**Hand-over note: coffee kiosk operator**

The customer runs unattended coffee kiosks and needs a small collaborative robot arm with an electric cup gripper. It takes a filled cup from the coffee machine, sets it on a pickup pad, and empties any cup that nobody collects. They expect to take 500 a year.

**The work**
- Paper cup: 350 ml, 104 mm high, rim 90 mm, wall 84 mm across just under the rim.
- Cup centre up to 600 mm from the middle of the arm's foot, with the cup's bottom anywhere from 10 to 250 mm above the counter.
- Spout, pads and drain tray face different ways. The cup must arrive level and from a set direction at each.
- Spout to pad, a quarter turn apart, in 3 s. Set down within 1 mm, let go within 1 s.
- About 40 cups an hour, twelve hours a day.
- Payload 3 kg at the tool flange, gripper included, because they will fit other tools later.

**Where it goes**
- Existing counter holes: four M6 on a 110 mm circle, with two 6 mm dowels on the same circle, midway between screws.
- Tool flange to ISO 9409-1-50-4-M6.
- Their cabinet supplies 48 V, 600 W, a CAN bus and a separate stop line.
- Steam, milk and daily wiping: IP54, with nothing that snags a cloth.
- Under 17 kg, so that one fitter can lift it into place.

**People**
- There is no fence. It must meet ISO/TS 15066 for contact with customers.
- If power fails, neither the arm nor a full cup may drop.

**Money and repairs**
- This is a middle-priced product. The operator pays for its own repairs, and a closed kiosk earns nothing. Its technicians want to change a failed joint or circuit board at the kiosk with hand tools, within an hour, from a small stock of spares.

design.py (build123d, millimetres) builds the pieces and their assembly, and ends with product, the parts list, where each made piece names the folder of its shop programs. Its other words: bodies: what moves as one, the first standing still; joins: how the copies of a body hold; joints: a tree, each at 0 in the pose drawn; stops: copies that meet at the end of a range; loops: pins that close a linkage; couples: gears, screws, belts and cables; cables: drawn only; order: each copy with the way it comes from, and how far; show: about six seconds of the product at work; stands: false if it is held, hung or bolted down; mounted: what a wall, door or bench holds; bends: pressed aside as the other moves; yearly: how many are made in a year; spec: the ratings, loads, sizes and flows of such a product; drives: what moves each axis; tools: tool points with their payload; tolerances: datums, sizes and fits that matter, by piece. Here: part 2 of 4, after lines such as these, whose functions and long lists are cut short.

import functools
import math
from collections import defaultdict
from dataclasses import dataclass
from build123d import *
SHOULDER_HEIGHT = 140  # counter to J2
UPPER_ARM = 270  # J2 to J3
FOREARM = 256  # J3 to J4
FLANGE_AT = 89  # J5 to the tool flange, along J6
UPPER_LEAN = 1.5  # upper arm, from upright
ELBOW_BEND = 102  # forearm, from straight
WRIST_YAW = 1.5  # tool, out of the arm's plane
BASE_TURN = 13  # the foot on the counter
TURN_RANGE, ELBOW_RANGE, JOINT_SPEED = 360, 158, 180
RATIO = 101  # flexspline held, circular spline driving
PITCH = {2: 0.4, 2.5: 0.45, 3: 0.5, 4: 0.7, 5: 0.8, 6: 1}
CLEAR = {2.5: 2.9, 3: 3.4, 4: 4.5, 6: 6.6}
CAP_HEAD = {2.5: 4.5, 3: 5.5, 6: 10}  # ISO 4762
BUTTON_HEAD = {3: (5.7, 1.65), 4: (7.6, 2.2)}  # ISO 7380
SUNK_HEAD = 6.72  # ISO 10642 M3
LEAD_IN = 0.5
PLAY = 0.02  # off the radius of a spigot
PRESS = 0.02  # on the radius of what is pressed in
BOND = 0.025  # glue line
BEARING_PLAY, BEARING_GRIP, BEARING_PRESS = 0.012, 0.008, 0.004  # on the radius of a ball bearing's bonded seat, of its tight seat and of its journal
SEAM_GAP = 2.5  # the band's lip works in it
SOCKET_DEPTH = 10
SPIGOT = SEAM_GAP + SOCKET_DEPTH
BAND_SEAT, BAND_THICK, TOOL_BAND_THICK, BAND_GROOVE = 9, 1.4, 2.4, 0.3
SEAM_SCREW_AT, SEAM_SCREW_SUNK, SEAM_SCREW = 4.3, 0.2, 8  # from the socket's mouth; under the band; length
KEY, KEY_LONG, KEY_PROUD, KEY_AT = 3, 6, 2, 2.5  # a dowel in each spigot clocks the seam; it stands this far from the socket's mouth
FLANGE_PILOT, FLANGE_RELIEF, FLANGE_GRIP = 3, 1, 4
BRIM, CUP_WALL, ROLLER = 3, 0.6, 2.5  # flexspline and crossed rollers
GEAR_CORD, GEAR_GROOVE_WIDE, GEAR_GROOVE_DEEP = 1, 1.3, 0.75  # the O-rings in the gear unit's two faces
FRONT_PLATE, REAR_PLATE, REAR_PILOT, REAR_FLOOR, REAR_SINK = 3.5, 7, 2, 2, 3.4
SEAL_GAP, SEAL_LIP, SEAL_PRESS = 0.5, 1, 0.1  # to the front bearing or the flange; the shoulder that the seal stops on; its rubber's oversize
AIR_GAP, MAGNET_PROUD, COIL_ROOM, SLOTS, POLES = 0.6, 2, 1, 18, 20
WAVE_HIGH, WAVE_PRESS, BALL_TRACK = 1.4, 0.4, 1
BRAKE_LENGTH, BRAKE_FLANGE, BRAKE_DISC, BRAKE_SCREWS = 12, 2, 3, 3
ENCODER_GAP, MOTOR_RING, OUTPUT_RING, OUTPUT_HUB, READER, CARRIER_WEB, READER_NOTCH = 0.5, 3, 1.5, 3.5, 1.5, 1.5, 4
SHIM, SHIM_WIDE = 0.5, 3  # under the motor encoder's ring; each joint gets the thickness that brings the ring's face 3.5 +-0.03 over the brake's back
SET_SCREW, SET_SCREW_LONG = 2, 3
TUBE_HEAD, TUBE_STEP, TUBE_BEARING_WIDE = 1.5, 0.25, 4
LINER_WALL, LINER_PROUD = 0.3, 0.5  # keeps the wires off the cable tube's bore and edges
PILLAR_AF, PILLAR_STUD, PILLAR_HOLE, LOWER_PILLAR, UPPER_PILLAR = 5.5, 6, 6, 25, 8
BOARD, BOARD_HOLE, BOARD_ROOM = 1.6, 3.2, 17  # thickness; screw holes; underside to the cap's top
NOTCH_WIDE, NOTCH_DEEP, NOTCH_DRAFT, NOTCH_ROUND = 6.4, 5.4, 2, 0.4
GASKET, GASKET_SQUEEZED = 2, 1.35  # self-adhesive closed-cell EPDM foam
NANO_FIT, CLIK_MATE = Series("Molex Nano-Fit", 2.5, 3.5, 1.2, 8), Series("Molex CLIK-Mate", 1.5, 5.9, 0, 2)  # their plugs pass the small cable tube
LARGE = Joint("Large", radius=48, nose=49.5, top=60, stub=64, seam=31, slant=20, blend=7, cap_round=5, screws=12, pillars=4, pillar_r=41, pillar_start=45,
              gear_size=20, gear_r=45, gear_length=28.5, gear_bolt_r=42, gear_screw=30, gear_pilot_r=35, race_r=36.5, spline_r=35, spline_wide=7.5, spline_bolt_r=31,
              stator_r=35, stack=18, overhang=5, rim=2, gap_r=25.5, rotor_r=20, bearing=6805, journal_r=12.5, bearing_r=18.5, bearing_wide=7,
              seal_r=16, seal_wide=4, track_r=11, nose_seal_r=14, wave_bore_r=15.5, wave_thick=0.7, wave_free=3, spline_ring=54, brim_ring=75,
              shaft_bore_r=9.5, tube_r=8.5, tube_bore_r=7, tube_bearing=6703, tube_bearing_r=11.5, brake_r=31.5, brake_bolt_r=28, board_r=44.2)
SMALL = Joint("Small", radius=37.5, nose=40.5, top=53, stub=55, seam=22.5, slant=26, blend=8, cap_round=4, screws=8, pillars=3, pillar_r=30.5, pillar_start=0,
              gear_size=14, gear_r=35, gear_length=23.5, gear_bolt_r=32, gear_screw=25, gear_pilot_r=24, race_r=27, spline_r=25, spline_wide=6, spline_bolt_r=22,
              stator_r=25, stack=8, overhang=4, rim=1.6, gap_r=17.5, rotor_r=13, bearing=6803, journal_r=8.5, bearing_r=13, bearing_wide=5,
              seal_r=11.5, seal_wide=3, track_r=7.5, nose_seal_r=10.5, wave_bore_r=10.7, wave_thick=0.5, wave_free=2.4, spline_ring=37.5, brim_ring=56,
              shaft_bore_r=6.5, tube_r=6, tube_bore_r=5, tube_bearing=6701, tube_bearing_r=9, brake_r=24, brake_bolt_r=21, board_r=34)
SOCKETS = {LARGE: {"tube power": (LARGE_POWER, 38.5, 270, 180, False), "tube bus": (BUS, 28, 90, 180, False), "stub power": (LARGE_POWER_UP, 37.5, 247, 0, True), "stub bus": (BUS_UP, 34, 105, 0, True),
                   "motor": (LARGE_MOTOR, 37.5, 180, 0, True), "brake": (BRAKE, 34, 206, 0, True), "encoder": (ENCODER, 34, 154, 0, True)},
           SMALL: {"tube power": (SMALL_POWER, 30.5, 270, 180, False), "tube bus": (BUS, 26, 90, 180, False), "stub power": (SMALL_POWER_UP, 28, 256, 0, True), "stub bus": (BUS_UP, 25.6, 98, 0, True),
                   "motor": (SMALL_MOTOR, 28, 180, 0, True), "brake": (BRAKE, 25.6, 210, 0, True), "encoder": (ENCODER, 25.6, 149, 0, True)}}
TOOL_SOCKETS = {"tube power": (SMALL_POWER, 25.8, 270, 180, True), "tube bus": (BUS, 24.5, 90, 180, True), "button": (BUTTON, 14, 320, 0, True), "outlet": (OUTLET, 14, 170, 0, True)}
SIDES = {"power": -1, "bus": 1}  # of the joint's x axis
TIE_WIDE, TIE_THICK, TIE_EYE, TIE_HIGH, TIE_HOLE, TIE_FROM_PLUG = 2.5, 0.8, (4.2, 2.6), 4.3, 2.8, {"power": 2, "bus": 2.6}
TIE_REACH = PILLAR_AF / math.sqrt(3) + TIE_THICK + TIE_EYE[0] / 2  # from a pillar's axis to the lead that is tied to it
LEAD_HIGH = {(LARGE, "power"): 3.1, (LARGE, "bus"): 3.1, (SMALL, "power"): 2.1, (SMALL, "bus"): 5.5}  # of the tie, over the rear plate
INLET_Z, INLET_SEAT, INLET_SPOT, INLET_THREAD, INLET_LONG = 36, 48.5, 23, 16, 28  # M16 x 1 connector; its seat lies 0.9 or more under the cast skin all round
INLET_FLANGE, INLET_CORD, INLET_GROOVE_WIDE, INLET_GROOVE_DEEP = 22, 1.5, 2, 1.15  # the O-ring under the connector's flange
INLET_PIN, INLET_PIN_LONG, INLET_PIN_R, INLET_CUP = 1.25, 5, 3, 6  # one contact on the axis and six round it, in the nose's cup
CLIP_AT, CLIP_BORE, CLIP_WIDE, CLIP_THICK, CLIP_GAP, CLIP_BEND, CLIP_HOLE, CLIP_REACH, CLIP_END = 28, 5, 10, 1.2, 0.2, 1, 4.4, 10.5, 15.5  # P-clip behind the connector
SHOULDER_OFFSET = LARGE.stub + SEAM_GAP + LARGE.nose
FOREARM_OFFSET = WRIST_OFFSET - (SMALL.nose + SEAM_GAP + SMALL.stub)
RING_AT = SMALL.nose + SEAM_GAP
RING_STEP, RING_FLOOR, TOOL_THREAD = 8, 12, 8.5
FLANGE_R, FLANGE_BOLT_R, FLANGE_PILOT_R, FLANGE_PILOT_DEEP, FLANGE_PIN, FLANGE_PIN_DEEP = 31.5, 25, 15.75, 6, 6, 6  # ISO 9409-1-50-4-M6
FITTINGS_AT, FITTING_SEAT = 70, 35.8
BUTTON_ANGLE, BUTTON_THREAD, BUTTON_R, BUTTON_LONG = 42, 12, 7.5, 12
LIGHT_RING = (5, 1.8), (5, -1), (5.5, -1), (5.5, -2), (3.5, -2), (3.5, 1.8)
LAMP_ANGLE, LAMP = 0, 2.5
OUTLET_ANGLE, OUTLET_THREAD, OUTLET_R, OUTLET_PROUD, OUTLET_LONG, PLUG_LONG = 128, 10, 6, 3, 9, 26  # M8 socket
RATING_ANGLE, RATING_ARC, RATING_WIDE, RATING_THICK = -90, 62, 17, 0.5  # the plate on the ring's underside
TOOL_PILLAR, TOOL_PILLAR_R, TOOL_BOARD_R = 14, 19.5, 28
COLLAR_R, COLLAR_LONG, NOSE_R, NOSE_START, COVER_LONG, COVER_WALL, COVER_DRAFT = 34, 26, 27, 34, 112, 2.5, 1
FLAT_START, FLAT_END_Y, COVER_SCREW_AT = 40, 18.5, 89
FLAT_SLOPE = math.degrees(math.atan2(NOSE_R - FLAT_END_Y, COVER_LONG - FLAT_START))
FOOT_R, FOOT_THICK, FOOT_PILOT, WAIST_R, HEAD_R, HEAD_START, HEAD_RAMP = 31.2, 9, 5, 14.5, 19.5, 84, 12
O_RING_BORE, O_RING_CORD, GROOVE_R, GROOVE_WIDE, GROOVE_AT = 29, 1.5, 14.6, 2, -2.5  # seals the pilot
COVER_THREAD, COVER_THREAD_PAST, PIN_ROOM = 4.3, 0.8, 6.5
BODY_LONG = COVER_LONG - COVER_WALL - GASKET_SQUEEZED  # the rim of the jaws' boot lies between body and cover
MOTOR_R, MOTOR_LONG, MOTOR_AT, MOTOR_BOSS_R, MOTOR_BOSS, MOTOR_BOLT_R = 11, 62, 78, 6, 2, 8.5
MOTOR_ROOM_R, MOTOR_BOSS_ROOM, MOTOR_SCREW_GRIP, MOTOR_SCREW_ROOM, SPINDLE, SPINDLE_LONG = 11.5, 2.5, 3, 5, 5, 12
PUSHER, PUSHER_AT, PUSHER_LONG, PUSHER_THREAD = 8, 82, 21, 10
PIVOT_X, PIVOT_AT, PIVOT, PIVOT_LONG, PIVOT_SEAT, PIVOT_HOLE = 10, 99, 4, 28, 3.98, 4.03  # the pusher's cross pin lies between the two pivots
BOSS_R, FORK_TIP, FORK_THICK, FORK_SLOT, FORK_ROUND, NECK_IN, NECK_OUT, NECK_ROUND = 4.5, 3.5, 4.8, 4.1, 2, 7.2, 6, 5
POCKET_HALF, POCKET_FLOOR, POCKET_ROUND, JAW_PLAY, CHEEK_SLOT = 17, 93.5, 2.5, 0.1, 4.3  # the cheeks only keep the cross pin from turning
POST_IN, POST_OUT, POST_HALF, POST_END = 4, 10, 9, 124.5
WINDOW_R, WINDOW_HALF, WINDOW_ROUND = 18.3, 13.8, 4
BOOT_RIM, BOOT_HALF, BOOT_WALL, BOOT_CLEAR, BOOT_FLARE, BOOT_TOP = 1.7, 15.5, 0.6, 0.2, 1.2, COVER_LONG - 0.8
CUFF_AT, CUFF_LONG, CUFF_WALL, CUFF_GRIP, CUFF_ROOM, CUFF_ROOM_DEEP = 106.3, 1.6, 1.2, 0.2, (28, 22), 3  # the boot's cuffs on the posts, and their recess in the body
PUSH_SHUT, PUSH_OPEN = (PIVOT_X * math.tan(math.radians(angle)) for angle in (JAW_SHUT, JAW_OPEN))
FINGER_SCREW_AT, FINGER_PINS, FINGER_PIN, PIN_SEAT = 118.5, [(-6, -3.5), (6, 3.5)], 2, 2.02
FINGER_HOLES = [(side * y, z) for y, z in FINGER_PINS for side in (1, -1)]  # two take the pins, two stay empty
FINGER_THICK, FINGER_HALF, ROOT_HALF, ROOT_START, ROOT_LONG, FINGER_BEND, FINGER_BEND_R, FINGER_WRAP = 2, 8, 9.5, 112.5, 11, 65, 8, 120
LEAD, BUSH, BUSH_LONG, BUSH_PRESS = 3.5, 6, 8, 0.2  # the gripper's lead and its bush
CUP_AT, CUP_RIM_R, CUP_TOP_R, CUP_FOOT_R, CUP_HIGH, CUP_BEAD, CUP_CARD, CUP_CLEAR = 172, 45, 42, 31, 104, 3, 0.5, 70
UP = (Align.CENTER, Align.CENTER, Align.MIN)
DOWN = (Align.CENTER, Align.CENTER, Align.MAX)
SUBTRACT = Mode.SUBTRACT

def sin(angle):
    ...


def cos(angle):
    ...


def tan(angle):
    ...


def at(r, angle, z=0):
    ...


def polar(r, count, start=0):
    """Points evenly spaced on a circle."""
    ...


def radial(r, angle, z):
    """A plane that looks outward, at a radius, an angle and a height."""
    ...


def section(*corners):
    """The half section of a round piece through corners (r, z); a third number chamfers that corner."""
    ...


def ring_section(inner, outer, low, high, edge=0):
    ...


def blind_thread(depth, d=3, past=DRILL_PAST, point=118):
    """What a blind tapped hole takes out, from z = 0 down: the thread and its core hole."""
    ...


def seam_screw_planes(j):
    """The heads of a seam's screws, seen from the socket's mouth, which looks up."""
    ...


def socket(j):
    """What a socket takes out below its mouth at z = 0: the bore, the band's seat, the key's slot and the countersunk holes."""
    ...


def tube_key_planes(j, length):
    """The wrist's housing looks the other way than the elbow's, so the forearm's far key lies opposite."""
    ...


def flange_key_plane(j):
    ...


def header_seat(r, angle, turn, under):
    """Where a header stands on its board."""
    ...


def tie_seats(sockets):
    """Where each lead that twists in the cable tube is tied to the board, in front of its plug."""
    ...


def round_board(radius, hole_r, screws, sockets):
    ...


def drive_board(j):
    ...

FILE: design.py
def make_large_drive_board():
    return drive_board(LARGE)


def make_small_drive_board():
    return drive_board(SMALL)


TOOL_PILLARS = polar(TOOL_PILLAR_R, 3)


def make_tool_board():
    return round_board(TOOL_BOARD_R, 0, TOOL_PILLARS, TOOL_SOCKETS)


def make_header(h):
    with BuildPart() as part:
        with Locations((0, h.back, 0)):
            Box(h.wide, h.back + h.front, h.high, align=(Align.CENTER, Align.MAX, Align.MIN))
        with BuildSketch(h.mouth):
            plug = Rectangle(h.wide - (3 if h.series is CLIK_MATE else 1), 4)
            with Locations((0, -plug.rectangle_height / 2)):
                Rectangle(2, 1)
        extrude(amount=h.plug)
    return part.part


def tie_loop(wide, high):
    """The strap round a room of this size, seen along y."""
    with BuildPart() as loop:
        with BuildSketch(Plane.XZ):
            RectangleRounded(wide + 2 * TIE_THICK, high + 2 * TIE_THICK, 0.5 + TIE_THICK)
            RectangleRounded(wide, high, 0.5, mode=SUBTRACT)
        extrude(amount=TIE_WIDE / 2, both=True)
    return loop.part


def make_board_tie():
    """Through two holes of the board, whose face is at z = 0. It is drawn before it is pulled down on its lead"""
    with BuildPart() as part:
        with Locations((0, 0, (TIE_HIGH - BOARD) / 2)):
            add(tie_loop(TIE_EYE[0], TIE_HIGH + BOARD))
        with Locations((TIE_EYE[0] / 2, 0, TIE_HIGH + TIE_THICK)):
            Box(3, TIE_WIDE + 1, 3, align=(Align.MIN, Align.CENTER, Align.MAX))
    return part.part


def make_pillar_tie():
    """Crossed round a pillar and the lead that passes it. It is drawn as two loops"""
    corner = PILLAR_AF / math.sqrt(3)
    with BuildPart() as part:
        revolve(ring_section(corner, corner + TIE_THICK, -TIE_WIDE / 2, TIE_WIDE / 2), Axis.Z)
        with Locations((TIE_REACH, 0)):
            add(tie_loop(*TIE_EYE))
    return part.part


# ================================================================ bought units of a joint
def d_bore(j):
    """The hole of a hub that sits on a flat of the motor shaft."""
    with BuildSketch() as sketch:
        Circle(j.nose_r)
        with Locations((j.flat_r, 0)):
            Rectangle(j.nose_r, 2 * j.nose_r, align=(Align.MIN, Align.CENTER), mode=SUBTRACT)
    return sketch.sketch


def gear_groove(bore, low):
    """For an O-ring of this bore."""
    middle = (bore + GEAR_CORD) / 2
    return ring_section(middle - GEAR_GROOVE_WIDE / 2, middle + GEAR_GROOVE_WIDE / 2, low, low + GEAR_GROOVE_DEEP)


def make_circular_spline(j):
    """The gear unit's pieces stand on the circular spline's outer face. The fine teeth are drawn as smooth faces"""
    with BuildPart() as part:
        revolve(ring_section(j.teeth_r + 0.05, j.spline_r, 0, j.spline_wide, 0.3), Axis.Z)
        revolve(gear_groove(j.spline_ring, 0), Axis.Z, mode=SUBTRACT)
        with PolarLocations(j.spline_bolt_r, j.screws):
            Hole(CLEAR[3] / 2)
    return part.part


def roller_z(j):
    return (j.spline_wide + j.gear_length - BRIM) / 2


def make_output_bearing_inner_ring(j):
    z, high = roller_z(j), j.gear_length - BRIM - 0.5
    with BuildPart() as part:
        revolve(section((j.teeth_r + 1, j.spline_wide), (j.race_r, j.spline_wide), (j.race_r, z - ROLLER), (j.race_r - ROLLER, z), (j.race_r, z + ROLLER), (j.race_r, high), (j.teeth_r + 1, high)), Axis.Z)
        with Locations((0, 0, j.spline_wide)):
            with PolarLocations(j.spline_bolt_r, j.screws):
                Cylinder(3 / 2, 7, align=UP, mode=SUBTRACT)
    return part.part


def make_output_bearing_outer_ring(j):
    """With its crossed rollers drawn as one ridge"""
    z, low, high, inner = roller_z(j), j.spline_wide + 1, j.gear_length - BRIM, j.race_r + 0.1
    with BuildPart() as part:
        revolve(section((inner, low), (j.gear_r, low, 0.3), (j.gear_r, high), (inner, high), (inner, z + ROLLER), (inner - ROLLER, z), (inner, z - ROLLER)), Axis.Z)
        with PolarLocations(j.gear_bolt_r, j.screws):
            Hole(CLEAR[3] / 2)
    return part.part


def make_flexspline(j):
    inner, end, back = j.teeth_r - CUP_WALL, j.gear_length, j.gear_length - BRIM
    with BuildPart() as part:
        revolve(section((inner, 0), (j.teeth_r, 0), (j.teeth_r, back), (j.gear_r, back), (j.gear_r, end, 0.3), (j.gear_pilot_r, end, 0.2), (j.gear_pilot_r, back + CUP_WALL),
                        (inner, back + CUP_WALL, CUP_WALL)), Axis.Z)
        revolve(gear_groove(j.brim_ring, end - GEAR_GROOVE_DEEP), Axis.Z, mode=SUBTRACT)
        with PolarLocations(j.gear_bolt_r, j.screws):
            Hole(CLEAR[3] / 2)
    return part.part


def make_wave_generator(j):
    """The cam with its flexible bearing; the ellipse of a few tenths isn't drawn"""
    outer = j.teeth_r - CUP_WALL - 0.1
    with BuildPart() as part:
        Cylinder(outer, j.spline_wide, align=UP)
        revolve(ring_section(0.8 * outer, 0.93 * outer, 0, 1.5), Axis.Z, mode=SUBTRACT)
        extrude(d_bore(j), j.spline_wide, mode=SUBTRACT)
    return part.part


def make_stator_stack(j):
    with BuildPart() as part:
        with BuildSketch():
            Circle(j.stator_r)
            Circle(j.gap_r, mode=SUBTRACT)
            with PolarLocations(j.gap_r, SLOTS):
                Rectangle(2.4, 1.2, mode=SUBTRACT)
        extrude(amount=j.stack)
    return part.part


def make_stator_windings(j):
    """The end windings as two potted rings"""
    inner, outer = j.gap_r + 1.3, j.stator_r - j.rim
    with BuildPart() as part:
        for face, way in ((0, -1), (j.stack, 1)):
            end = face + way * j.overhang
            revolve(section((inner, face), (outer, face), (outer, end, 1.2), (inner, end, 1.2)), Axis.Z)
    return part.part


def make_magnet_rotor(j):
    outer = j.gap_r - AIR_GAP
    with BuildPart() as part:
        with BuildSketch(Plane.XY.offset(-MAGNET_PROUD)):
            Circle(outer)
            Circle(j.rotor_r, mode=SUBTRACT)
            with PolarLocations(outer, POLES):
                Rectangle(outer - j.rotor_r, 0.5, mode=SUBTRACT)
        extrude(amount=j.stack + 2 * MAGNET_PROUD)
    return part.part


def ball_track(bore_r, outer_r, wide, play=0):
    """The face between a ball bearing's rings, with the balls drawn as one ridge"""
    r, middle = bore_r + 0.32 * (outer_r - bore_r) + play, wide / 2
    return (r, 0), (r, middle - BALL_TRACK), (r - BALL_TRACK / 2, middle), (r, middle + BALL_TRACK), (r, wide)


def make_bearing_inner_ring(bore_r, outer_r, wide):
    with BuildPart() as part:
        revolve(section((bore_r, 0, 0.3), *ball_track(bore_r, outer_r, wide), (bore_r, wide, 0.3)), Axis.Z)
    return part.part


def make_bearing_outer_ring(bore_r, outer_r, wide):
    with BuildPart() as part:
        revolve(section((outer_r, 0, 0.3), *ball_track(bore_r, outer_r, wide, 0.04), (outer_r, wide, 0.3)), Axis.Z)
    return part.part


def make_wave_washer(j):
    """Pressed from its free height to WAVE_HIGH, it holds the rotor on the front bearing against the wave generator's thrust. It is drawn a little into both its seats."""
    wave = (WAVE_HIGH + WAVE_PRESS - j.wave_thick) / 2
    edges = [Edge.make_spline([(r * cos(a), r * sin(a), wave + wave * cos(3 * a)) for a in range(0, 360, 10)], periodic=True) for r in (j.wave_bore_r, j.bearing_r - 0.2)]
    with BuildPart() as part:
        extrude(Face.make_surface_from_curves(*edges), j.wave_thick, dir=(0, 0, 1))
    return part.part


def make_shaft_seal(shaft_r, seat_r, wide):
    """Its back lies on z = 0, and its lip looks down at the gear's grease."""
    lip, outer = shaft_r - SEAL_PRESS, seat_r + SEAL_PRESS
    with BuildPart() as part:
        revolve(section((lip + 1, 0), (outer, 0, 0.3), (outer, -wide, 0.3), (outer - 0.9, -wide), (outer - 0.9, -1), (lip + 1.4, -1), (lip + 0.8, -0.9 * wide), (lip, -0.7 * wide)), Axis.Z)
    return part.part


def make_brake_body(j):
    """Friction flange, armature and coil."""
    hub, disc, top = j.nose_r + 3.5, j.brake_bolt_r - 3, BRAKE_FLANGE + BRAKE_DISC + 0.1
    with BuildPart() as part:
        revolve(section((hub, 0), (j.brake_r, 0), (j.brake_r, top + 2), (j.brake_r - 0.5, top + 2), (j.brake_r - 0.5, top + 2.3), (j.brake_r, top + 2.3), (j.brake_r, BRAKE_LENGTH, 0.5), (hub, BRAKE_LENGTH),
                        (hub, top), (disc, top), (disc, BRAKE_FLANGE - 0.1), (hub, BRAKE_FLANGE - 0.1)), Axis.Z)
        with PolarLocations(j.brake_bolt_r, BRAKE_SCREWS):
            Hole(CLEAR[3] / 2)
    return part.part


def make_brake_disc(j):
    """The lined disc and the hub that it floats on, as one piece. The hub lies between the shaft's shoulder and the encoder's shim"""
    with BuildPart() as part:
        with Locations((0, 0, BRAKE_FLANGE)):
            Cylinder(j.brake_bolt_r - 3.5, BRAKE_DISC, align=UP)
            Cylinder(j.nose_r + 2, BRAKE_LENGTH - BRAKE_FLANGE, align=UP)
        extrude(d_bore(j), BRAKE_LENGTH, mode=SUBTRACT)
    return part.part


def make_encoder_shim(j):
    """It is picked before the carrier goes on. Ring and reader are then both set from the brake's back, and the gap between them holds +-0.13."""
    with BuildPart() as part:
        revolve(ring_section(j.nose_r + PLAY, j.nose_r + SHIM_WIDE, 0, SHIM), Axis.Z)
    return part.part


def make_tube_liner(j):
    with BuildPart() as part:
        revolve(ring_section(j.tube_bore_r - LINER_WALL, j.tube_bore_r - BOND, -TUBE_HEAD - LINER_PROUD, j.tube_end_z - j.flange_z + LINER_PROUD), Axis.Z)
    return part.part


def make_encoder_reader(j):
    with BuildPart() as part:
        revolve(ring_section(j.carrier_boss_r + BOND, j.carrier_bore_r - 0.5, 0, READER), Axis.Z)
    return part.part


def set_screw_seats(j):
    """Where the tips bear, seen from each ring: on the shaft's flat, and on the cable tube."""
    return radial(j.flat_r - PLAY, 0, MOTOR_RING / 2), radial(j.tube_r + BEARING_PRESS, 0, OUTPUT_HUB - 1.4)


def make_motor_encoder_ring(j):
    with BuildPart() as part:
        Cylinder(j.encoder_r, MOTOR_RING, align=UP)
        extrude(d_bore(j), MOTOR_RING, mode=SUBTRACT)
        with Locations(set_screw_seats(j)[0].offset(-1)):
            Cylinder(SET_SCREW / 2, j.encoder_r, align=UP, mode=SUBTRACT)
    return part.part


def make_output_encoder_ring(j):
    bore, step, hub, back = j.tube_r + PLAY, j.tube_r + 0.9, j.tube_r + SET_SCREW_LONG, ENCODER_GAP + OUTPUT_RING
    with BuildPart() as part:
        revolve(section((bore, 0), (step, 0), (step, ENCODER_GAP), (j.encoder_r, ENCODER_GAP), (j.encoder_r, back), (hub, back), (hub, OUTPUT_HUB), (bore, OUTPUT_HUB)), Axis.Z)
        with Locations(set_screw_seats(j)[1].offset(-1)):
            Cylinder(SET_SCREW / 2, j.encoder_r, align=UP, mode=SUBTRACT)
    return part.part


# ================================================================ standard parts
def shank(d, length):
    return (d / 2, -length, 0.6 * PITCH[d]), (0, -length)


def screw(outline, key, top, deep):
    with BuildPart() as part:
        revolve(section(*outline), Axis.Z)
        with BuildSketch(Plane.XY.offset(top)):
            RegularPolygon(key / 2, 6, major_radius=False)
        extrude(amount=-deep, mode=SUBTRACT)
    return part.part


def make_cap_screw(d, length):
    r = CAP_HEAD[d] / 2
    return screw([(0, d), (r, d, 0.1 * d), (r, 0), (d / 2, 0), *shank(d, length)], d * 5 / 6, d, 0.55 * d)


def make_button_screw(d, length):
    across, high = BUTTON_HEAD[d]
    return screw([(0, high), (0.22 * across, high), (0.45 * across, 0.4 * high), (across / 2, 0.15 * high), (across / 2, 0), (d / 2, 0), *shank(d, length)], 0.62 * d, high, 0.6 * high)


def make_seam_screw():
    return screw([(0, 0), (SUNK_HEAD / 2, 0), (3 / 2, (3 - SUNK_HEAD) / 2), *shank(3, SEAM_SCREW)], 2, 0, 1.3)


def make_set_screw():
    return screw([(0, 0), (SET_SCREW / 2, 0), *shank(SET_SCREW, SET_SCREW_LONG)], 0.9, 0, 1.2)


def make_dowel(d, length):
    with BuildPart() as part:
        revolve(ring_section(0, d / 2, 0, length, 0.1 * d), Axis.Z)
    return part.part


def make_pillar(length):
    with BuildPart() as part:
        with BuildSketch():
            RegularPolygon(PILLAR_AF / 2, 6, major_radius=False, rotation=30)
        extrude(amount=length)
        revolve(section((0, 0), (3 / 2, 0), *shank(3, PILLAR_STUD)), Axis.Z)
        with Locations((0, 0, length)):
            Hole(3 / 2, PILLAR_HOLE)
    return part.part


def make_base_connector():
    """M16 power connector, with its coupling nose and the O-ring's groove under its flange. Plus and minus have two contacts each, in parallel; the CAN pair and the stop line have the other three,
    and the bus's ground goes to minus. The soldered link across each pair isn't drawn"""
    shank_r, flange_r, floor = INLET_THREAD / 2, INLET_FLANGE / 2, INLET_LONG - INLET_CUP
    with BuildPart() as part:
        revolve(section((5, -8), (shank_r, -8, 0.6), (shank_r, 0), (flange_r, 0), (flange_r, 4, 0.6), (6.5, 4), (6.5, 15), (7.5, 15, 0.5), (7.5, INLET_LONG, 1), (5, INLET_LONG), (5, floor),
                        (0, floor), (0, -6), (5, -6)), Axis.Z)
        with Locations((0, 0, floor)):
            with Locations((0, 0), *polar(INLET_PIN_R, 6)):
                Cylinder(INLET_PIN / 2, INLET_PIN_LONG, align=UP)
        revolve(ring_section(shank_r, shank_r + INLET_GROOVE_WIDE, 0, INLET_GROOVE_DEEP), Axis.Z, mode=SUBTRACT)
    return part.part


def make_harness_clip():
    """The lower leg lies on z = 0 with the screw at the origin, and the wires run along y."""
    loop_r, bend_r = (CLIP_BORE + CLIP_THICK) / 2, CLIP_BEND + CLIP_THICK / 2
    lower, upper, middle, end = CLIP_THICK / 2, 1.5 * CLIP_THICK + CLIP_GAP, CLIP_BORE / 2 + CLIP_THICK, CLIP_END - CLIP_REACH
    fall = math.degrees(math.asin((middle - upper - bend_r) / (loop_r + bend_r)))
    knee = (loop_r + bend_r) * cos(fall) - CLIP_REACH
    with BuildPart() as part:
        with BuildLine(Plane.XZ) as path:
            Line((end, lower), (-CLIP_REACH, lower))
            CenterArc((-CLIP_REACH, middle), loop_r, -90, -270 - fall)
            CenterArc((knee, upper + bend_r), bend_r, 180 - fall, 90 + fall)
            Line((knee, upper), (end, upper))
        with BuildSketch(Plane((end, 0, lower), x_dir=(0, 1, 0), z_dir=(-1, 0, 0))):
            Rectangle(CLIP_WIDE, CLIP_THICK)
        sweep(path=path.line)
        Hole(CLIP_HOLE / 2)
        fillet(part.edges().filter_by(Axis.Z).group_by(Axis.X)[-1], 0.4 * CLIP_WIDE)
    return part.part


def make_button_body():
    with BuildPart() as part:
        revolve(section((0, -BUTTON_LONG), (BUTTON_THREAD / 2, -BUTTON_LONG, 0.5), (BUTTON_THREAD / 2, 0), (BUTTON_R, 0), (BUTTON_R, 1.8, 0.8), *LIGHT_RING, (3.5, 2, 0.1), (0, 2)), Axis.Z)
    return part.part


def make_button_light_ring():
    with BuildPart() as part:
        revolve(section(*LIGHT_RING), Axis.Z)
    return part.part


def make_light_guide():
    with BuildPart() as part:
        Cylinder(LAMP / 2 + PRESS, 8, align=DOWN)
    return part.part


def make_tool_socket():
    with BuildPart() as part:
        revolve(section((0, -OUTLET_LONG), (OUTLET_THREAD / 2, -OUTLET_LONG, 0.5), (OUTLET_THREAD / 2, 0), (OUTLET_R, 0), (OUTLET_R, OUTLET_PROUD, 0.4), (4, OUTLET_PROUD), (4, -4), (0, -4)), Axis.Z)
    return part.part


def make_tool_plug():
    """The plug and its coupling screw as one piece"""
    with BuildPart() as part:
        revolve(section((0, -6), (4, -6, 0.6), (4, 0), (6, 0, 0.4), (6, 9, 0.4), (5.4, 9), (5, 16), (2.4, PLUG_LONG), (0, PLUG_LONG)), Axis.Z)
    return part.part


def make_o_ring(bore, cord):
    with BuildPart() as part:
        Torus((bore + cord) / 2, cord / 2)
    return part.part


def make_lead_bush():
    with BuildPart() as part:
        revolve(section((LEAD / 2, -BUSH_LONG), (BUSH / 2 + BUSH_PRESS, -BUSH_LONG, 0.5), (BUSH / 2 + BUSH_PRESS, 4), (LEAD / 2 + 0.7, 9), (LEAD / 2, 9)), Axis.Z)
    return part.part


# ================================================================ tool ring
RING_MOUTH = Plane((0, 0, RING_AT), x_dir=(1, 0, 0), z_dir=(0, 0, -1))
RING_DECK = FLANGE_AT - RING_FLOOR
FLANGE_HOLES = polar(FLANGE_BOLT_R, 4, 45)
FLANGE_PIN_AT = (0, FLANGE_BOLT_R)
BUTTON_SEAT = radial(FITTING_SEAT, BUTTON_ANGLE, FITTINGS_AT)
OUTLET_SEAT = radial(FITTING_SEAT, OUTLET_ANGLE, FITTINGS_AT)
LAMP_SEAT = radial(SMALL.neck_r, LAMP_ANGLE, FITTINGS_AT)
PILLAR_THREAD = 7


def ring_outline():
    j, step = SMALL, FLANGE_AT - RING_STEP
    return section((j.socket_r, RING_AT, LEAD_IN), (j.band_r, RING_AT), (j.band_r, RING_AT + BAND_SEAT), (j.neck_r, RING_AT + BAND_SEAT), (j.neck_r, step, 1), (FLANGE_R, step), (FLANGE_R, FLANGE_AT, LEAD_IN),
                   (FLANGE_PILOT_R, FLANGE_AT, LEAD_IN), (FLANGE_PILOT_R, FLANGE_AT - FLANGE_PILOT_DEEP), (0, FLANGE_AT - FLANGE_PILOT_DEEP), (0, RING_DECK), (j.throat_r, RING_DECK),
                   (j.throat_r, RING_AT + SOCKET_DEPTH), (j.socket_r, RING_AT + SOCKET_DEPTH))


def make_tool_ring():
    with BuildPart() as part:
        revolve(ring_outline(), Axis.Z)
        with Locations(RING_MOUTH):
            add(socket(SMALL), mode=SUBTRACT)
        with Locations((0, 0, FLANGE_AT)):
            with Locations(*FLANGE_HOLES):
                add(blind_thread(TOOL_THREAD, 6, point=140), mode=SUBTRACT)
            with Locations(FLANGE_PIN_AT):
                Cylinder(FLANGE_PIN / 2, FLANGE_PIN_DEEP + 0.5, align=DOWN, mode=SUBTRACT)
        with Locations(*[Location((x, y, RING_DECK), (180, 0, 0)) for x, y in TOOL_PILLARS]):
            add(blind_thread(PILLAR_THREAD), mode=SUBTRACT)
        for seat, head, thread in ((BUTTON_SEAT, BUTTON_R, BUTTON_THREAD), (OUTLET_SEAT, OUTLET_R, OUTLET_THREAD)):
            with Locations(seat):
                Cylinder(head + 0.5, 3, align=UP, mode=SUBTRACT)
                Cylinder(thread / 2, 9, align=DOWN, mode=SUBTRACT)
        with Locations(LAMP_SEAT):
            Cylinder(LAMP / 2, 9, align=DOWN, mode=SUBTRACT)
    return part.part


def make_rating_plate():
    with BuildPart() as part:
        revolve(ring_section(SMALL.neck_r + BOND, SMALL.neck_r + BOND + RATING_THICK, -RATING_WIDE / 2, RATING_WIDE / 2), Axis.Z, RATING_ARC)
    return part.part


# ================================================================ gripper: the jaws swing about y, which is up
LEAD_SEAT = radial(FOOT_R, 180, FOOT_THICK / 2)
PUSH_SLOT = PIVOT + PUSH_OPEN - PUSH_SHUT, PIVOT_AT + (PUSH_OPEN + PUSH_SHUT) / 2  # length and middle; its ends stop the cross pin


def nose_flat(side, inset=0):
    """The slanted flat on top (1) or below (-1), at its screw; inset goes in from the cover's face."""
    y = FLAT_END_Y + (COVER_LONG - COVER_SCREW_AT) * tan(FLAT_SLOPE)
    return Plane((0, side * y, COVER_SCREW_AT), x_dir=(1, 0, 0), z_dir=(0, side * cos(FLAT_SLOPE), sin(FLAT_SLOPE))).offset(-inset)


def cover_body(wall=0):
    """Collar and flattened nose; with a wall, the room in them."""
    draft, end = tan(COVER_DRAFT), COVER_LONG - wall
    corners = [(COLLAR_R - wall - COLLAR_LONG * draft, COLLAR_LONG - wall / 2), (NOSE_R - wall, NOSE_START - wall / 2)]
    with BuildPart() as body:
        with BuildSketch(Plane.XZ) as sketch:
            Polygon((0, 0), (COLLAR_R - wall, 0), *corners, (NOSE_R - wall - (end - NOSE_START) * draft, end), (0, end), align=None)
            fillet(sketch.vertices().sort_by_distance(corners[0])[0], 4 - wall)
            fillet(sketch.vertices().sort_by_distance(corners[1])[0], 3 + wall)
        revolve(axis=Axis.Z)
        for side in (-1, 1):
            with BuildSketch(nose_flat(side, wall)):
                Rectangle(2 * NOSE_R, 2 * (COVER_SCREW_AT - NOSE_START - 3))
            extrude(amount=NOSE_R, mode=SUBTRACT)
        fillet(body.faces().sort_by(Axis.Z)[-1].edges(), 0.8 if wall else 1)
    return body.part


def window_outline(z, inset=0):
    """The cover's window at the height z: round at its ends, flat above and below."""
    with BuildSketch(Plane.XY.offset(z)) as sketch:
        Circle(WINDOW_R - inset)
        Rectangle(2 * HEAD_R, 2 * (WINDOW_HALF - inset), mode=Mode.INTERSECT)
        fillet(sketch.vertices().filter_by(lambda corner: abs(corner.Y) > POST_HALF), WINDOW_ROUND - inset)
    return sketch.sketch


def cover_openings():
    """The jaws' window and the notch for the lead."""
    with BuildPart() as openings:
        extrude(window_outline(COVER_LONG - COVER_WALL), COVER_WALL)
        with BuildSketch(Plane.YZ.offset(-COLLAR_R - 1)):
            Trapezoid(BUSH + 2, FOOT_THICK, 87, align=(Align.CENTER, Align.MIN))
        extrude(amount=COVER_WALL + 2)
    return openings.part


def moulded_cover():
    with BuildPart() as part:
        add(cover_body())
        add(cover_body(COVER_WALL), mode=SUBTRACT)
        add(cover_openings(), mode=SUBTRACT)
    return part.part


def make_gripper_cover():
    with BuildPart() as part:
        add(moulded_cover())
        with Locations(nose_flat(-1), nose_flat(1)):
            Cylinder(CLEAR[3] / 2, COVER_WALL + 1, align=DOWN, mode=SUBTRACT)
    return part.part

def body_section():
    """Pilot and foot for the ISO 9409-1-50-4-M6 flange, a tube round the motor, and the head with the pusher's bore."""
    pilot, boss, boss_end = FLANGE_PILOT_R - PLAY, MOTOR_BOSS_R + 0.05, MOTOR_AT + MOTOR_BOSS_ROOM
    return section((MOTOR_ROOM_R, -FOOT_PILOT, LEAD_IN), (pilot, -FOOT_PILOT, LEAD_IN), (pilot, 0), (FOOT_R, 0, 0.3), (FOOT_R, FOOT_THICK, LEAD_IN), (WAIST_R, FOOT_THICK, 2), (WAIST_R, HEAD_START - HEAD_RAMP),
                   (HEAD_R, HEAD_START), (HEAD_R, BODY_LONG, 0.3), (PUSHER / 2, BODY_LONG), (PUSHER / 2, boss_end), (boss, boss_end), (boss, MOTOR_AT), (MOTOR_ROOM_R, MOTOR_AT))


def make_gripper_body():
    with BuildPart() as part:
        revolve(body_section(), Axis.Z)
        revolve(ring_section(GROOVE_R, FLANGE_PILOT_R, GROOVE_AT - GROOVE_WIDE / 2, GROOVE_AT + GROOVE_WIDE / 2), Axis.Z, mode=SUBTRACT)
        with Locations((0, 0, FOOT_THICK)):
            with Locations(*FLANGE_HOLES):
                Hole(CLEAR[6] / 2, FOOT_THICK)
        with Locations(FLANGE_PIN_AT):
            Cylinder(FLANGE_PIN / 2 + 0.05, PIN_ROOM, align=UP, mode=SUBTRACT)
        for side in (-1, 1):
            with Locations(nose_flat(side, COVER_WALL)):
                Box(2 * HEAD_R, 2 * HEAD_R, HEAD_R, align=UP, mode=SUBTRACT)
                add(blind_thread(COVER_THREAD, past=COVER_THREAD_PAST, point=140), mode=SUBTRACT)
        with BuildSketch(Plane.XY.offset(POCKET_FLOOR)):
            RectangleRounded(2 * POCKET_HALF, 2 * (POST_HALF + JAW_PLAY), POCKET_ROUND)
        extrude(amount=BODY_LONG - POCKET_FLOOR, mode=SUBTRACT)
        with BuildSketch(Plane.XY.offset(BODY_LONG)):
            RectangleRounded(*CUFF_ROOM, POCKET_ROUND)
        extrude(amount=-CUFF_ROOM_DEEP, mode=SUBTRACT)
        with BuildSketch(Plane.XZ):
            with Locations((-PIVOT_X, PIVOT_AT), (PIVOT_X, PIVOT_AT)):
                Circle(PIVOT_SEAT / 2)
            with Locations((0, PUSH_SLOT[1])):
                SlotOverall(PUSH_SLOT[0], CHEEK_SLOT, rotation=90)
        extrude(amount=HEAD_R, both=True, mode=SUBTRACT)
        with Locations((0, 0, MOTOR_AT)):
            with PolarLocations(MOTOR_BOLT_R, 2):
                Cylinder(CLEAR[2.5] / 2, MOTOR_SCREW_GRIP, align=UP, mode=SUBTRACT)
                with Locations((0, 0, MOTOR_SCREW_GRIP)):
                    Cylinder(MOTOR_SCREW_ROOM / 2, POCKET_FLOOR - MOTOR_AT, align=UP, mode=SUBTRACT)
        with Locations(LEAD_SEAT):
            Cylinder(BUSH / 2, FOOT_R - MOTOR_ROOM_R + 2, align=DOWN, mode=SUBTRACT)
    return part.part


def pusher_section():
    return ring_section(0, PUSHER / 2 - PLAY, 0, PUSHER_LONG, LEAD_IN)


def make_pusher():
    """The spindle's nut. Its cross pin swings both jaws, and keeps it from turning."""
    with BuildPart() as part:
        revolve(pusher_section(), Axis.Z)
        with Locations(Rot(180, 0, 0)):
            add(blind_thread(PUSHER_THREAD, SPINDLE, point=140), mode=SUBTRACT)
        with Locations((0, 0, PIVOT_AT - PUSHER_AT)):
            Cylinder(PIVOT_SEAT / 2, 2 * PUSHER, rotation=(90, 0, 0), mode=SUBTRACT)
    return part.part


def jaw_outline(fork=False):
    """Post and boss, seen along the pivot, which is the origin; with the fork, the lever that reaches in to the cross pin too."""
    inner, outer, end = POST_IN - PIVOT_X, POST_OUT - PIVOT_X, POST_END - PIVOT_AT
    with BuildSketch() as sketch:
        with BuildLine():
            left, right = (math.degrees(math.atan2(y, x) + way * math.acos(BOSS_R / math.hypot(x, y))) for x, y, way in ((inner, NECK_IN, 1), (outer, NECK_OUT, -1)))  # where the neck's flanks touch the boss
            Polyline(at(BOSS_R, right), (outer, NECK_OUT), (outer, end), (inner, end), (inner, NECK_IN), at(BOSS_R, left))
            ThreePointArc(at(BOSS_R, left), (0, -BOSS_R), at(BOSS_R, right))
        make_face()
        fillet(sketch.vertices().sort_by_distance((outer, NECK_OUT))[0], NECK_ROUND)
        if fork:
            Rectangle(PIVOT_X + FORK_TIP, 2 * BOSS_R, align=(Align.MAX, Align.CENTER))
            fillet(sketch.vertices().sort_by_distance((inner, BOSS_R))[0], FORK_ROUND)
    return sketch.sketch


def post_hole_plane(y=0, z=0):
    """On the post's outer face, from the finger's screw."""
    return Plane((POST_OUT, y, FINGER_SCREW_AT + z), x_dir=(0, 0, 1), z_dir=(1, 0, 0))


JAW_SIDE = Plane((PIVOT_X, POST_HALF, PIVOT_AT), x_dir=(1, 0, 0), z_dir=(0, -1, 0))  # the fork's side, looking into the jaw
FORK_END = 0.5 - PIVOT_X  # centre of the slot's round end, from the pivot


def make_jaw():
    with BuildPart() as part:
        extrude(JAW_SIDE * jaw_outline(), 2 * POST_HALF, dir=JAW_SIDE.z_dir)
        extrude(JAW_SIDE * jaw_outline(fork=True), FORK_THICK, dir=JAW_SIDE.z_dir)
        with BuildSketch(JAW_SIDE):
            Circle(PIVOT_HOLE / 2)
            SlotCenterPoint((-PIVOT_X - FORK_TIP, 0), (FORK_END, 0), FORK_SLOT)
        extrude(amount=2 * POST_HALF, mode=SUBTRACT)
        with Locations(post_hole_plane()):
            Hole(4 / 2)
        with Locations(*[post_hole_plane(*pin) for pin in FINGER_PINS]):
            Hole(PIN_SEAT / 2)
    return part.part


BOOT_AT = BODY_LONG - (BOOT_RIM - GASKET_SQUEEZED) / 2  # the rim is drawn a little into both body and cover


def post_outline(side, z, room):
    """Round a jaw's post at the height z, with this room on each side."""
    with BuildSketch(Plane.XY.offset(z)) as sketch:
        with Locations((side * (POST_IN + POST_OUT) / 2, 0)):
            RectangleRounded(POST_OUT - POST_IN + 2 * room, 2 * (POST_HALF + room), room + 0.5)
    return sketch.sketch


def boot_well(side, wall=0):
    """A cuff's bore, and the funnel that leads down to it from the boot's top; with the wall, their outside."""
    foot = CUFF_WALL - CUFF_GRIP - BOOT_WALL + wall
    with BuildPart() as well:
        extrude(post_outline(side, CUFF_AT, foot if wall else -CUFF_GRIP), CUFF_LONG)
        loft([post_outline(side, CUFF_AT + CUFF_LONG, foot), post_outline(side, BOOT_TOP, foot + BOOT_FLARE)])
    return well.part


def boot_cushion(wall=0):
    """What fills the cover's window; with the wall, the room in it."""
    with BuildPart() as cushion:
        extrude(window_outline(BOOT_AT, BOOT_CLEAR + wall), BOOT_TOP - wall - BOOT_AT)
        fillet(cushion.edges().group_by(Axis.Z)[-1], 2 * BOOT_WALL - wall)
    return cushion.part


def boot_skin():
    """Rim and cushion, before they are hollowed."""
    with BuildPart() as skin:
        with BuildSketch(Plane.XY.offset(BOOT_AT)):
            Circle(HEAD_R)
            Rectangle(3 * HEAD_R, 2 * BOOT_HALF, mode=Mode.INTERSECT)
        extrude(amount=BOOT_RIM)
        add(boot_cushion())
    return skin.part


def make_jaw_boot():
    """Food-grade silicone of 40 Shore A. Its rim is pinched between body and cover, and a cuff is stretched over each post; all three are bonded with silicone adhesive.
    The cuffs swing with the jaws, and the deep fold round each unrolls, so nothing slides and nothing opens."""
    with BuildPart() as part:
        add(boot_skin())
        add(boot_cushion(BOOT_WALL), mode=SUBTRACT)
        for side in (-1, 1):
            add(boot_well(side, BOOT_WALL))
            add(boot_well(side), mode=SUBTRACT)
    return part.part


def make_gripper_motor():
    with BuildPart() as part:
        revolve(section((0, -MOTOR_LONG), (MOTOR_R, -MOTOR_LONG, 0.5), (MOTOR_R, -22), (MOTOR_R - 0.4, -21.6), (MOTOR_R, -21.2), (MOTOR_R, 0, 0.3), (MOTOR_BOSS_R, 0), (MOTOR_BOSS_R, MOTOR_BOSS, 0.3),
                        (SPINDLE / 2 + 0.05, MOTOR_BOSS), (SPINDLE / 2 + 0.05, -3.95), (4.05, -3.95), (4.05, -8.05), (0, -8.05)), Axis.Z)
        with PolarLocations(MOTOR_BOLT_R, 2):
            Cylinder(2.5 / 2, 4, align=DOWN, mode=SUBTRACT)
    return part.part


def make_gripper_motor_shaft():
    """The spindle, with its thrust bearing drawn as a collar"""
    with BuildPart() as part:
        revolve(section((0, -8), (4, -8), (4, -4), (SPINDLE / 2, -4), (SPINDLE / 2, SPINDLE_LONG, LEAD_IN), (0, SPINDLE_LONG)), Axis.Z)
    return part.part


FINGER_TURN_R = FINGER_BEND_R + FINGER_THICK  # of the face toward the cup
FINGER_FLAT = ((FINGER_TURN_R + CUP_TOP_R) * cos(FINGER_BEND) - POST_OUT - FINGER_TURN_R) / sin(FINGER_BEND)  # between bend and bow
ROOT_END = CUP_AT - (FINGER_TURN_R + CUP_TOP_R) * sin(FINGER_BEND) - FINGER_FLAT * cos(FINGER_BEND)


def make_finger():
    """A flat root on the jaw's post, a bend outward, and a bow round the cup."""
    with BuildPart() as part:
        with BuildSketch(Plane.XZ):
            with BuildLine():
                root = Line((POST_OUT + FINGER_THICK / 2, ROOT_START), (POST_OUT + FINGER_THICK / 2, ROOT_END))
                bend = JernArc(root @ 1, root % 1, FINGER_BEND_R + FINGER_THICK / 2, -FINGER_BEND)
                flat = Line(bend @ 1, bend @ 1 + (bend % 1) * FINGER_FLAT)
                JernArc(flat @ 1, flat % 1, CUP_TOP_R + FINGER_THICK / 2, FINGER_WRAP)
            trace(line_width=FINGER_THICK)
        extrude(amount=FINGER_HALF, both=True)
        with Locations((POST_OUT, 0, ROOT_START)):
            Box(FINGER_THICK, 2 * ROOT_HALF, ROOT_LONG, align=(Align.MIN, Align.CENTER, Align.MIN))
        for (y, z), d in (((0, 0), CLEAR[4]), *((hole, FINGER_PIN + 0.05) for hole in FINGER_HOLES)):
            with Locations(post_hole_plane(y, z)):
                Cylinder(d / 2, FINGER_THICK, align=UP, mode=SUBTRACT)
    return part.part


def make_paper_cup():
    """It hangs by its rolled rim, whose underside is at z = 0."""
    foot, top = CUP_BEAD - CUP_HIGH, CUP_TOP_R - 0.05
    floor_r = CUP_FOOT_R + (top - CUP_FOOT_R) * 5 / -foot - CUP_CARD
    with BuildPart() as part:
        with BuildSketch(Plane.XZ) as sketch:
            Polygon((0, foot + 5), (floor_r, foot + 5), (CUP_FOOT_R - CUP_CARD, foot), (CUP_FOOT_R, foot), (top, 0), (CUP_RIM_R, 0), (CUP_RIM_R, CUP_BEAD), (top - CUP_CARD, CUP_BEAD), (top - CUP_CARD, 0),
                    (floor_r, foot + 5 + CUP_CARD), (0, foot + 5 + CUP_CARD), align=None)
            fillet(sketch.vertices().filter_by(lambda v: v.X > CUP_RIM_R - 0.1 or v.Y > CUP_BEAD - 0.1), 1.4)
        revolve(axis=Axis.Z)
    return part.part


# ================================================================ where the joints stand
X, Y, Z = Vector(1, 0, 0), Vector(0, 1, 0), Vector(0, 0, 1)
UPPER_WAY = Vector(-sin(UPPER_LEAN), 0, cos(UPPER_LEAN))
FORE_WAY = Vector(-sin(UPPER_LEAN + ELBOW_BEND), 0, cos(UPPER_LEAN + ELBOW_BEND))
TOOL_WAY = Vector(-cos(WRIST_YAW), -sin(WRIST_YAW), 0)
WRIST_STEP = SMALL.nose + SEAM_GAP + SMALL.stub

BASE = Plane.XY.rotated((0, 0, BASE_TURN))
J1 = Plane(Z * SHOULDER_HEIGHT, x_dir=-Y, z_dir=Z)
J2 = Plane(J1.origin - Y * SHOULDER_OFFSET, x_dir=UPPER_WAY, z_dir=-Y)
J3 = Plane(J2.origin + UPPER_WAY * UPPER_ARM, x_dir=-UPPER_WAY, z_dir=-Y)
ELBOW = Plane(J3.origin + Y * (SHOULDER_OFFSET - FOREARM_OFFSET), x_dir=FORE_WAY, z_dir=-Y)
J4 = Plane(ELBOW.origin + FORE_WAY * FOREARM, x_dir=-FORE_WAY, z_dir=Y)
J5 = Plane(J4.origin - Y * WRIST_STEP, x_dir=Y, z_dir=Z)
J6 = Plane(J5.origin - Z * WRIST_STEP, x_dir=Z, z_dir=-TOOL_WAY)
TOOL = Plane(J6.origin, x_dir=Z.cross(TOOL_WAY), z_dir=TOOL_WAY)
TOOL_BOARD, GRIPPER = TOOL.offset(RING_DECK - TOOL_PILLAR - BOARD), TOOL.offset(FLANGE_AT)

PLACES, BODIES, JOINS, JOINTS, COUPLES, LOOPS, DRIVES, CLOSING = defaultdict(list), defaultdict(list), [], [], [], [], [], []


def within(frame, plane):
    """A plane given in a piece's own coordinates, as it stands in the product."""
    return Plane(frame.location * plane.location)


def put(piece, body, frame, *moves):
    """Places the next copy of a piece, and gives its name."""
    place = frame.location
    for move in moves:
        place = place * (move.location if isinstance(move, Plane) else move)
    PLACES[piece].append(place)
    BODIES[body].append(name := f"{piece}-{len(PLACES[piece])}")
    return name


def step(copies, way=None, travel=0):
    """A step of the order of assembly."""
    return {"put": [copies] if isinstance(copies, str) else copies, **({"from": list(way), "travel": travel} if way else {})}


def group(name, steps, way, travel):
    """Steps that are done aside, and the step that brings their work in."""
    return [{"group": name, "steps": steps}, step("@" + name, way, travel)]


def seam(j, body, mouth, band_piece=None):
    """The radial screws and the band of one socket."""
    steps = [step(put("Seam screw, thread lock", body, mouth, plane), within(mouth, plane).z_dir, SEAM_SCREW + 2) for plane in seam_screw_planes(j)]
    return [*steps, {"put": [put(band_piece or f"{j.name} band", body, mouth)], "in_place": "opened"}]  # the band waits on its link and is rolled over the screws


def key(body, spigot, seat):
    """The dowel that is pressed into a spigot."""
    JOINS.append([pin := put("Seam key", body, seat.offset(KEY_PROUD - KEY_LONG)), spigot, "press"])
    return step(pin, seat.z_dir, KEY_LONG)


def keyed_tube(piece, body, j, length, mouth):
    """Gives the steps that key an arm tube and seat it in the socket at mouth."""
    frame = mouth.offset(SEAM_GAP + length / 2)
    name = put(piece, body, frame)
    return group(f"{body} tube", [step(name), *(key(body, name, within(frame, seat)) for seat in tube_key_planes(j, length))], mouth.z_dir, SPIGOT + 4)


def tied(piece, body, to, frame, place):
    JOINS.append([tie := put(piece, body, frame, place), to, "tie"])
    return {"put": [tie], "in_place": "tied"}


def board(piece, body, frame, sockets):
    """A circuit board with its headers and the ties for its leads. Gives the steps that put them on."""
    steps = [step(name := put(piece, body, frame))]
    for header, *place in sockets.values():
        seat = within(frame, header_seat(*place))
        JOINS.append([copy := put(header.name, body, seat), name, "solder"])
        steps.append(step(copy, seat.z_dir, 5))
    return steps + [tied("Board cable tie", body, name, frame, seat) for seat in tie_seats(sockets)]


def pillar_tie_seat(j, kind):
    """On the pillar next to the stub; the lead passes inside a large joint's pillar, and beside a small one's."""
    side = SIDES[kind]
    return Location(at(j.pillar_r, side * j.pillar_start, j.deck_z + LEAD_HIGH[j, kind]), side * (180 + j.pillar_start if j is LARGE else 90))


def module(name, j, frame, mouth, case, output, torque):
    """One joint. Its housing belongs to the body case, and its flange, which fits the socket at mouth, to the body output. Gives the steps that build it;
    its board and cap go on when the whole arm's leads are threaded and tied."""
    rotor, up, down, flip, far = f"{name} rotor", frame.z_dir, -frame.z_dir, Rot(180, 0, 0), j.nose + j.top
    turned, spun = (Plane(frame.origin, x_dir=way, z_dir=up) for way in (mouth.x_dir, -frame.x_dir))  # the set screws look at the low side of the opening
    frames = {case: frame, output: turned, rotor: spun}

    def own(piece, body, z):
        return put(f"{j.name} {piece}", body, frames[body], Pos(0, 0, z))

    def circle(piece, body, z, r, count, start=0, way=Rot()):
        return [put(piece, body, frames[body], Pos(x, y, z), way) for x, y in polar(r, count, start)]

    def bearing(z, kind="bearing", inner=rotor):
        return [own(f"{kind} inner ring", inner, z), own(f"{kind} outer ring", case, z)]

    def encoder_ring(piece, body, z, seat):
        ring, screw_ = put(f"{j.name} {piece}", body, spun.offset(z)), put("Encoder set screw, thread lock", body, spun.offset(z), seat.offset(SET_SCREW_LONG))
        return [step(ring, up, j.top), step(screw_, spun.x_dir, j.encoder_r)]

    shell, shaft = own("housing", case, 0), own("motor shaft", rotor, 0)
    stator, magnets = [own("stator stack", case, j.stack_z), own("stator windings", case, j.stack_z)], own("magnet rotor", rotor, j.stack_z)
    front_bearing, rear_bearing, tube_bearing = bearing(j.seat_z - j.bearing_wide), bearing(j.rear_bearing_z), bearing(j.tube_bearing_z, "tube bearing", output)
    front, seal = own("front plate", case, j.seat_z), own("shaft seal", case, j.seat_z - j.bearing_wide - SEAL_GAP)
    gear = [own(piece, body, j.spline_z) for piece, body in (("wave generator", rotor), ("circular spline", output), ("flexspline", case), ("output bearing inner ring", output), ("output bearing outer ring", case))]
    flange, tube_, nose_seal = own("output flange", output, j.flange_z), own("cable tube", output, j.flange_z), put(f"{j.name} nose seal", output, turned.offset(j.nose_seal_z), flip)
    liner = own("tube liner", output, j.flange_z)
    brake = [own("brake body", case, j.deck_z), own("brake disc", rotor, j.deck_z)]
    carrier, readers = own("encoder carrier", case, j.carrier_z), [own("encoder reader", case, z) for z in (j.reader_z, j.web_z)]
    pillars = (j.pillar_r, j.pillars, j.pillar_start)
    posts = circle("Lower pillar", case, j.deck_z, *pillars)
    JOINS.extend([[stator[0], shell, "glue"], [magnets, shaft, "glue"], [front_bearing[0], shaft, "press"], [rear_bearing[0], shaft, "press"], [front_bearing[1], front, "press"], [seal, front, "press"],
                  [gear[0], shaft, "press"], [tube_, flange, "press"], [nose_seal, flange, "press"], [tube_bearing[0], tube_, "press"], [tube_bearing[1], carrier, "glue"],
                  [liner, tube_, "glue"], *([reader, carrier, "glue"] for reader in readers)])
    carried = case in ("shoulder", "upper arm") and name != "elbow"  # J1 and J2 ride on their own outputs
    limits = [-ELBOW_RANGE - ELBOW_BEND, ELBOW_RANGE - ELBOW_BEND] if name == "elbow" else [-TURN_RANGE, TURN_RANGE]
    axis = {"type": "hinge", "at": list(frame.offset(j.spline_z + roller_z(j)).origin), "axis": list(up)}
    JOINTS.append({"name": name, "on": output if carried else case, "moves": case if carried else output, **axis, "range": limits})
    JOINTS.append({"name": rotor, "on": case, "moves": rotor, **axis})
    COUPLES.append({"follows": rotor, "drive": name, "ratio": -RATIO if carried else RATIO, "between": gear[:2], "unit": True})
    DRIVES.append({"joint": name, "by": [stator[0], magnets], "rated": torque[0], "peak": torque[1], "speed": JOINT_SPEED, "brake": True})
    JOINS.append([foam := put(f"{j.name} cap gasket", case, frame, j.opening), shell, "glue"])
    CLOSING.extend([*(tied("Pillar cable tie", case, posts[-1 if side < 0 and j is LARGE else 0], frame, pillar_tie_seat(j, kind)) for kind, side in SIDES.items()),
                    *group(f"{name} board", board(f"{j.name} drive board", case, frame.offset(j.board_z), SOCKETS[j]), up, j.top),
                    step(circle("Upper pillar", case, j.board_z + BOARD, *pillars), up, j.top),
                    step(foam, up, 25), step(own("cap", case, 0), up, j.top), step(circle("Cap screw", case, j.top - NOTCH_DEEP, *pillars), up, 15)])
    # Rotor, front plate and gear are pressed together on the bench. Plate and gear enter the housing's bore, and guide the magnets, before these reach the stator.
    # The front plate is warmed to 80 C to slip over its bearing, which has C3 clearance, and the housing to 60 C for both plates.
    # With all fits at their limits, their play lets the wave generator stray less than 0.02 from the gear's axis.
    cartridge = [step(shaft), step(magnets, down, far), step(front_bearing, down, far), step(rear_bearing, up, far), *group(f"{name} front plate", [step(front), step(seal, up, 15)], down, far),
                 step(own("brim O-ring", case, j.brim_z - GEAR_GROOVE_DEEP / 2), down, far), step(gear, down, far)]
    # Seal, key and cable tube are pressed into the bare flange, the tube over a hollow anvil. The tube then leads the flange in through the motor shaft.
    spigot = [step(flange), step(nose_seal, up, 10), key(output, flange, within(turned.offset(j.flange_z), flange_key_plane(j))), step(tube_, down, far), step(liner, down, far)]
    return [step(shell), step(stator, down, far), step(own("rear plate", case, j.shelf_z), up, j.top),
            step(circle("Plate screw, thread lock", case, j.deck_z - REAR_SINK, j.rear_bolt_r, j.pillars, j.rear_start), up, j.top),
            step(own("wave washer", case, j.rear_bearing_z + j.bearing_wide - WAVE_PRESS / 2), down, far), *group(rotor, cartridge, down, far),
            step(circle(f"{j.name} gear screw", case, j.spline_z + j.spline_wide + 1, j.gear_bolt_r, j.screws, way=flip), down, 45),
            step(own("spline O-ring", output, j.spline_z + GEAR_GROOVE_DEEP / 2), down, 10),
            *group(f"{name} flange", spigot, down, far),
            step(circle("Flange screw, thread lock", output, j.spline_z - FLANGE_GRIP, j.spline_bolt_r, j.screws, way=flip), down, 25),
            step(posts, up, j.top), step(brake, up, j.top), step(own("encoder shim", rotor, j.carrier_z), up, j.top), *encoder_ring("motor encoder ring", rotor, j.motor_ring_z, set_screw_seats(j)[0]),
            *group(f"{name} encoder", [step(carrier), step(tube_bearing, up, 10), step(readers[0], down, 10), step(readers[1], up, 10)], up, j.top),
            step(circle("Brake screw, thread lock", case, j.web_z, j.brake_bolt_r, BRAKE_SCREWS), up, j.top),
            *encoder_ring("output encoder ring", output, j.output_ring_z, set_screw_seats(j)[1])]
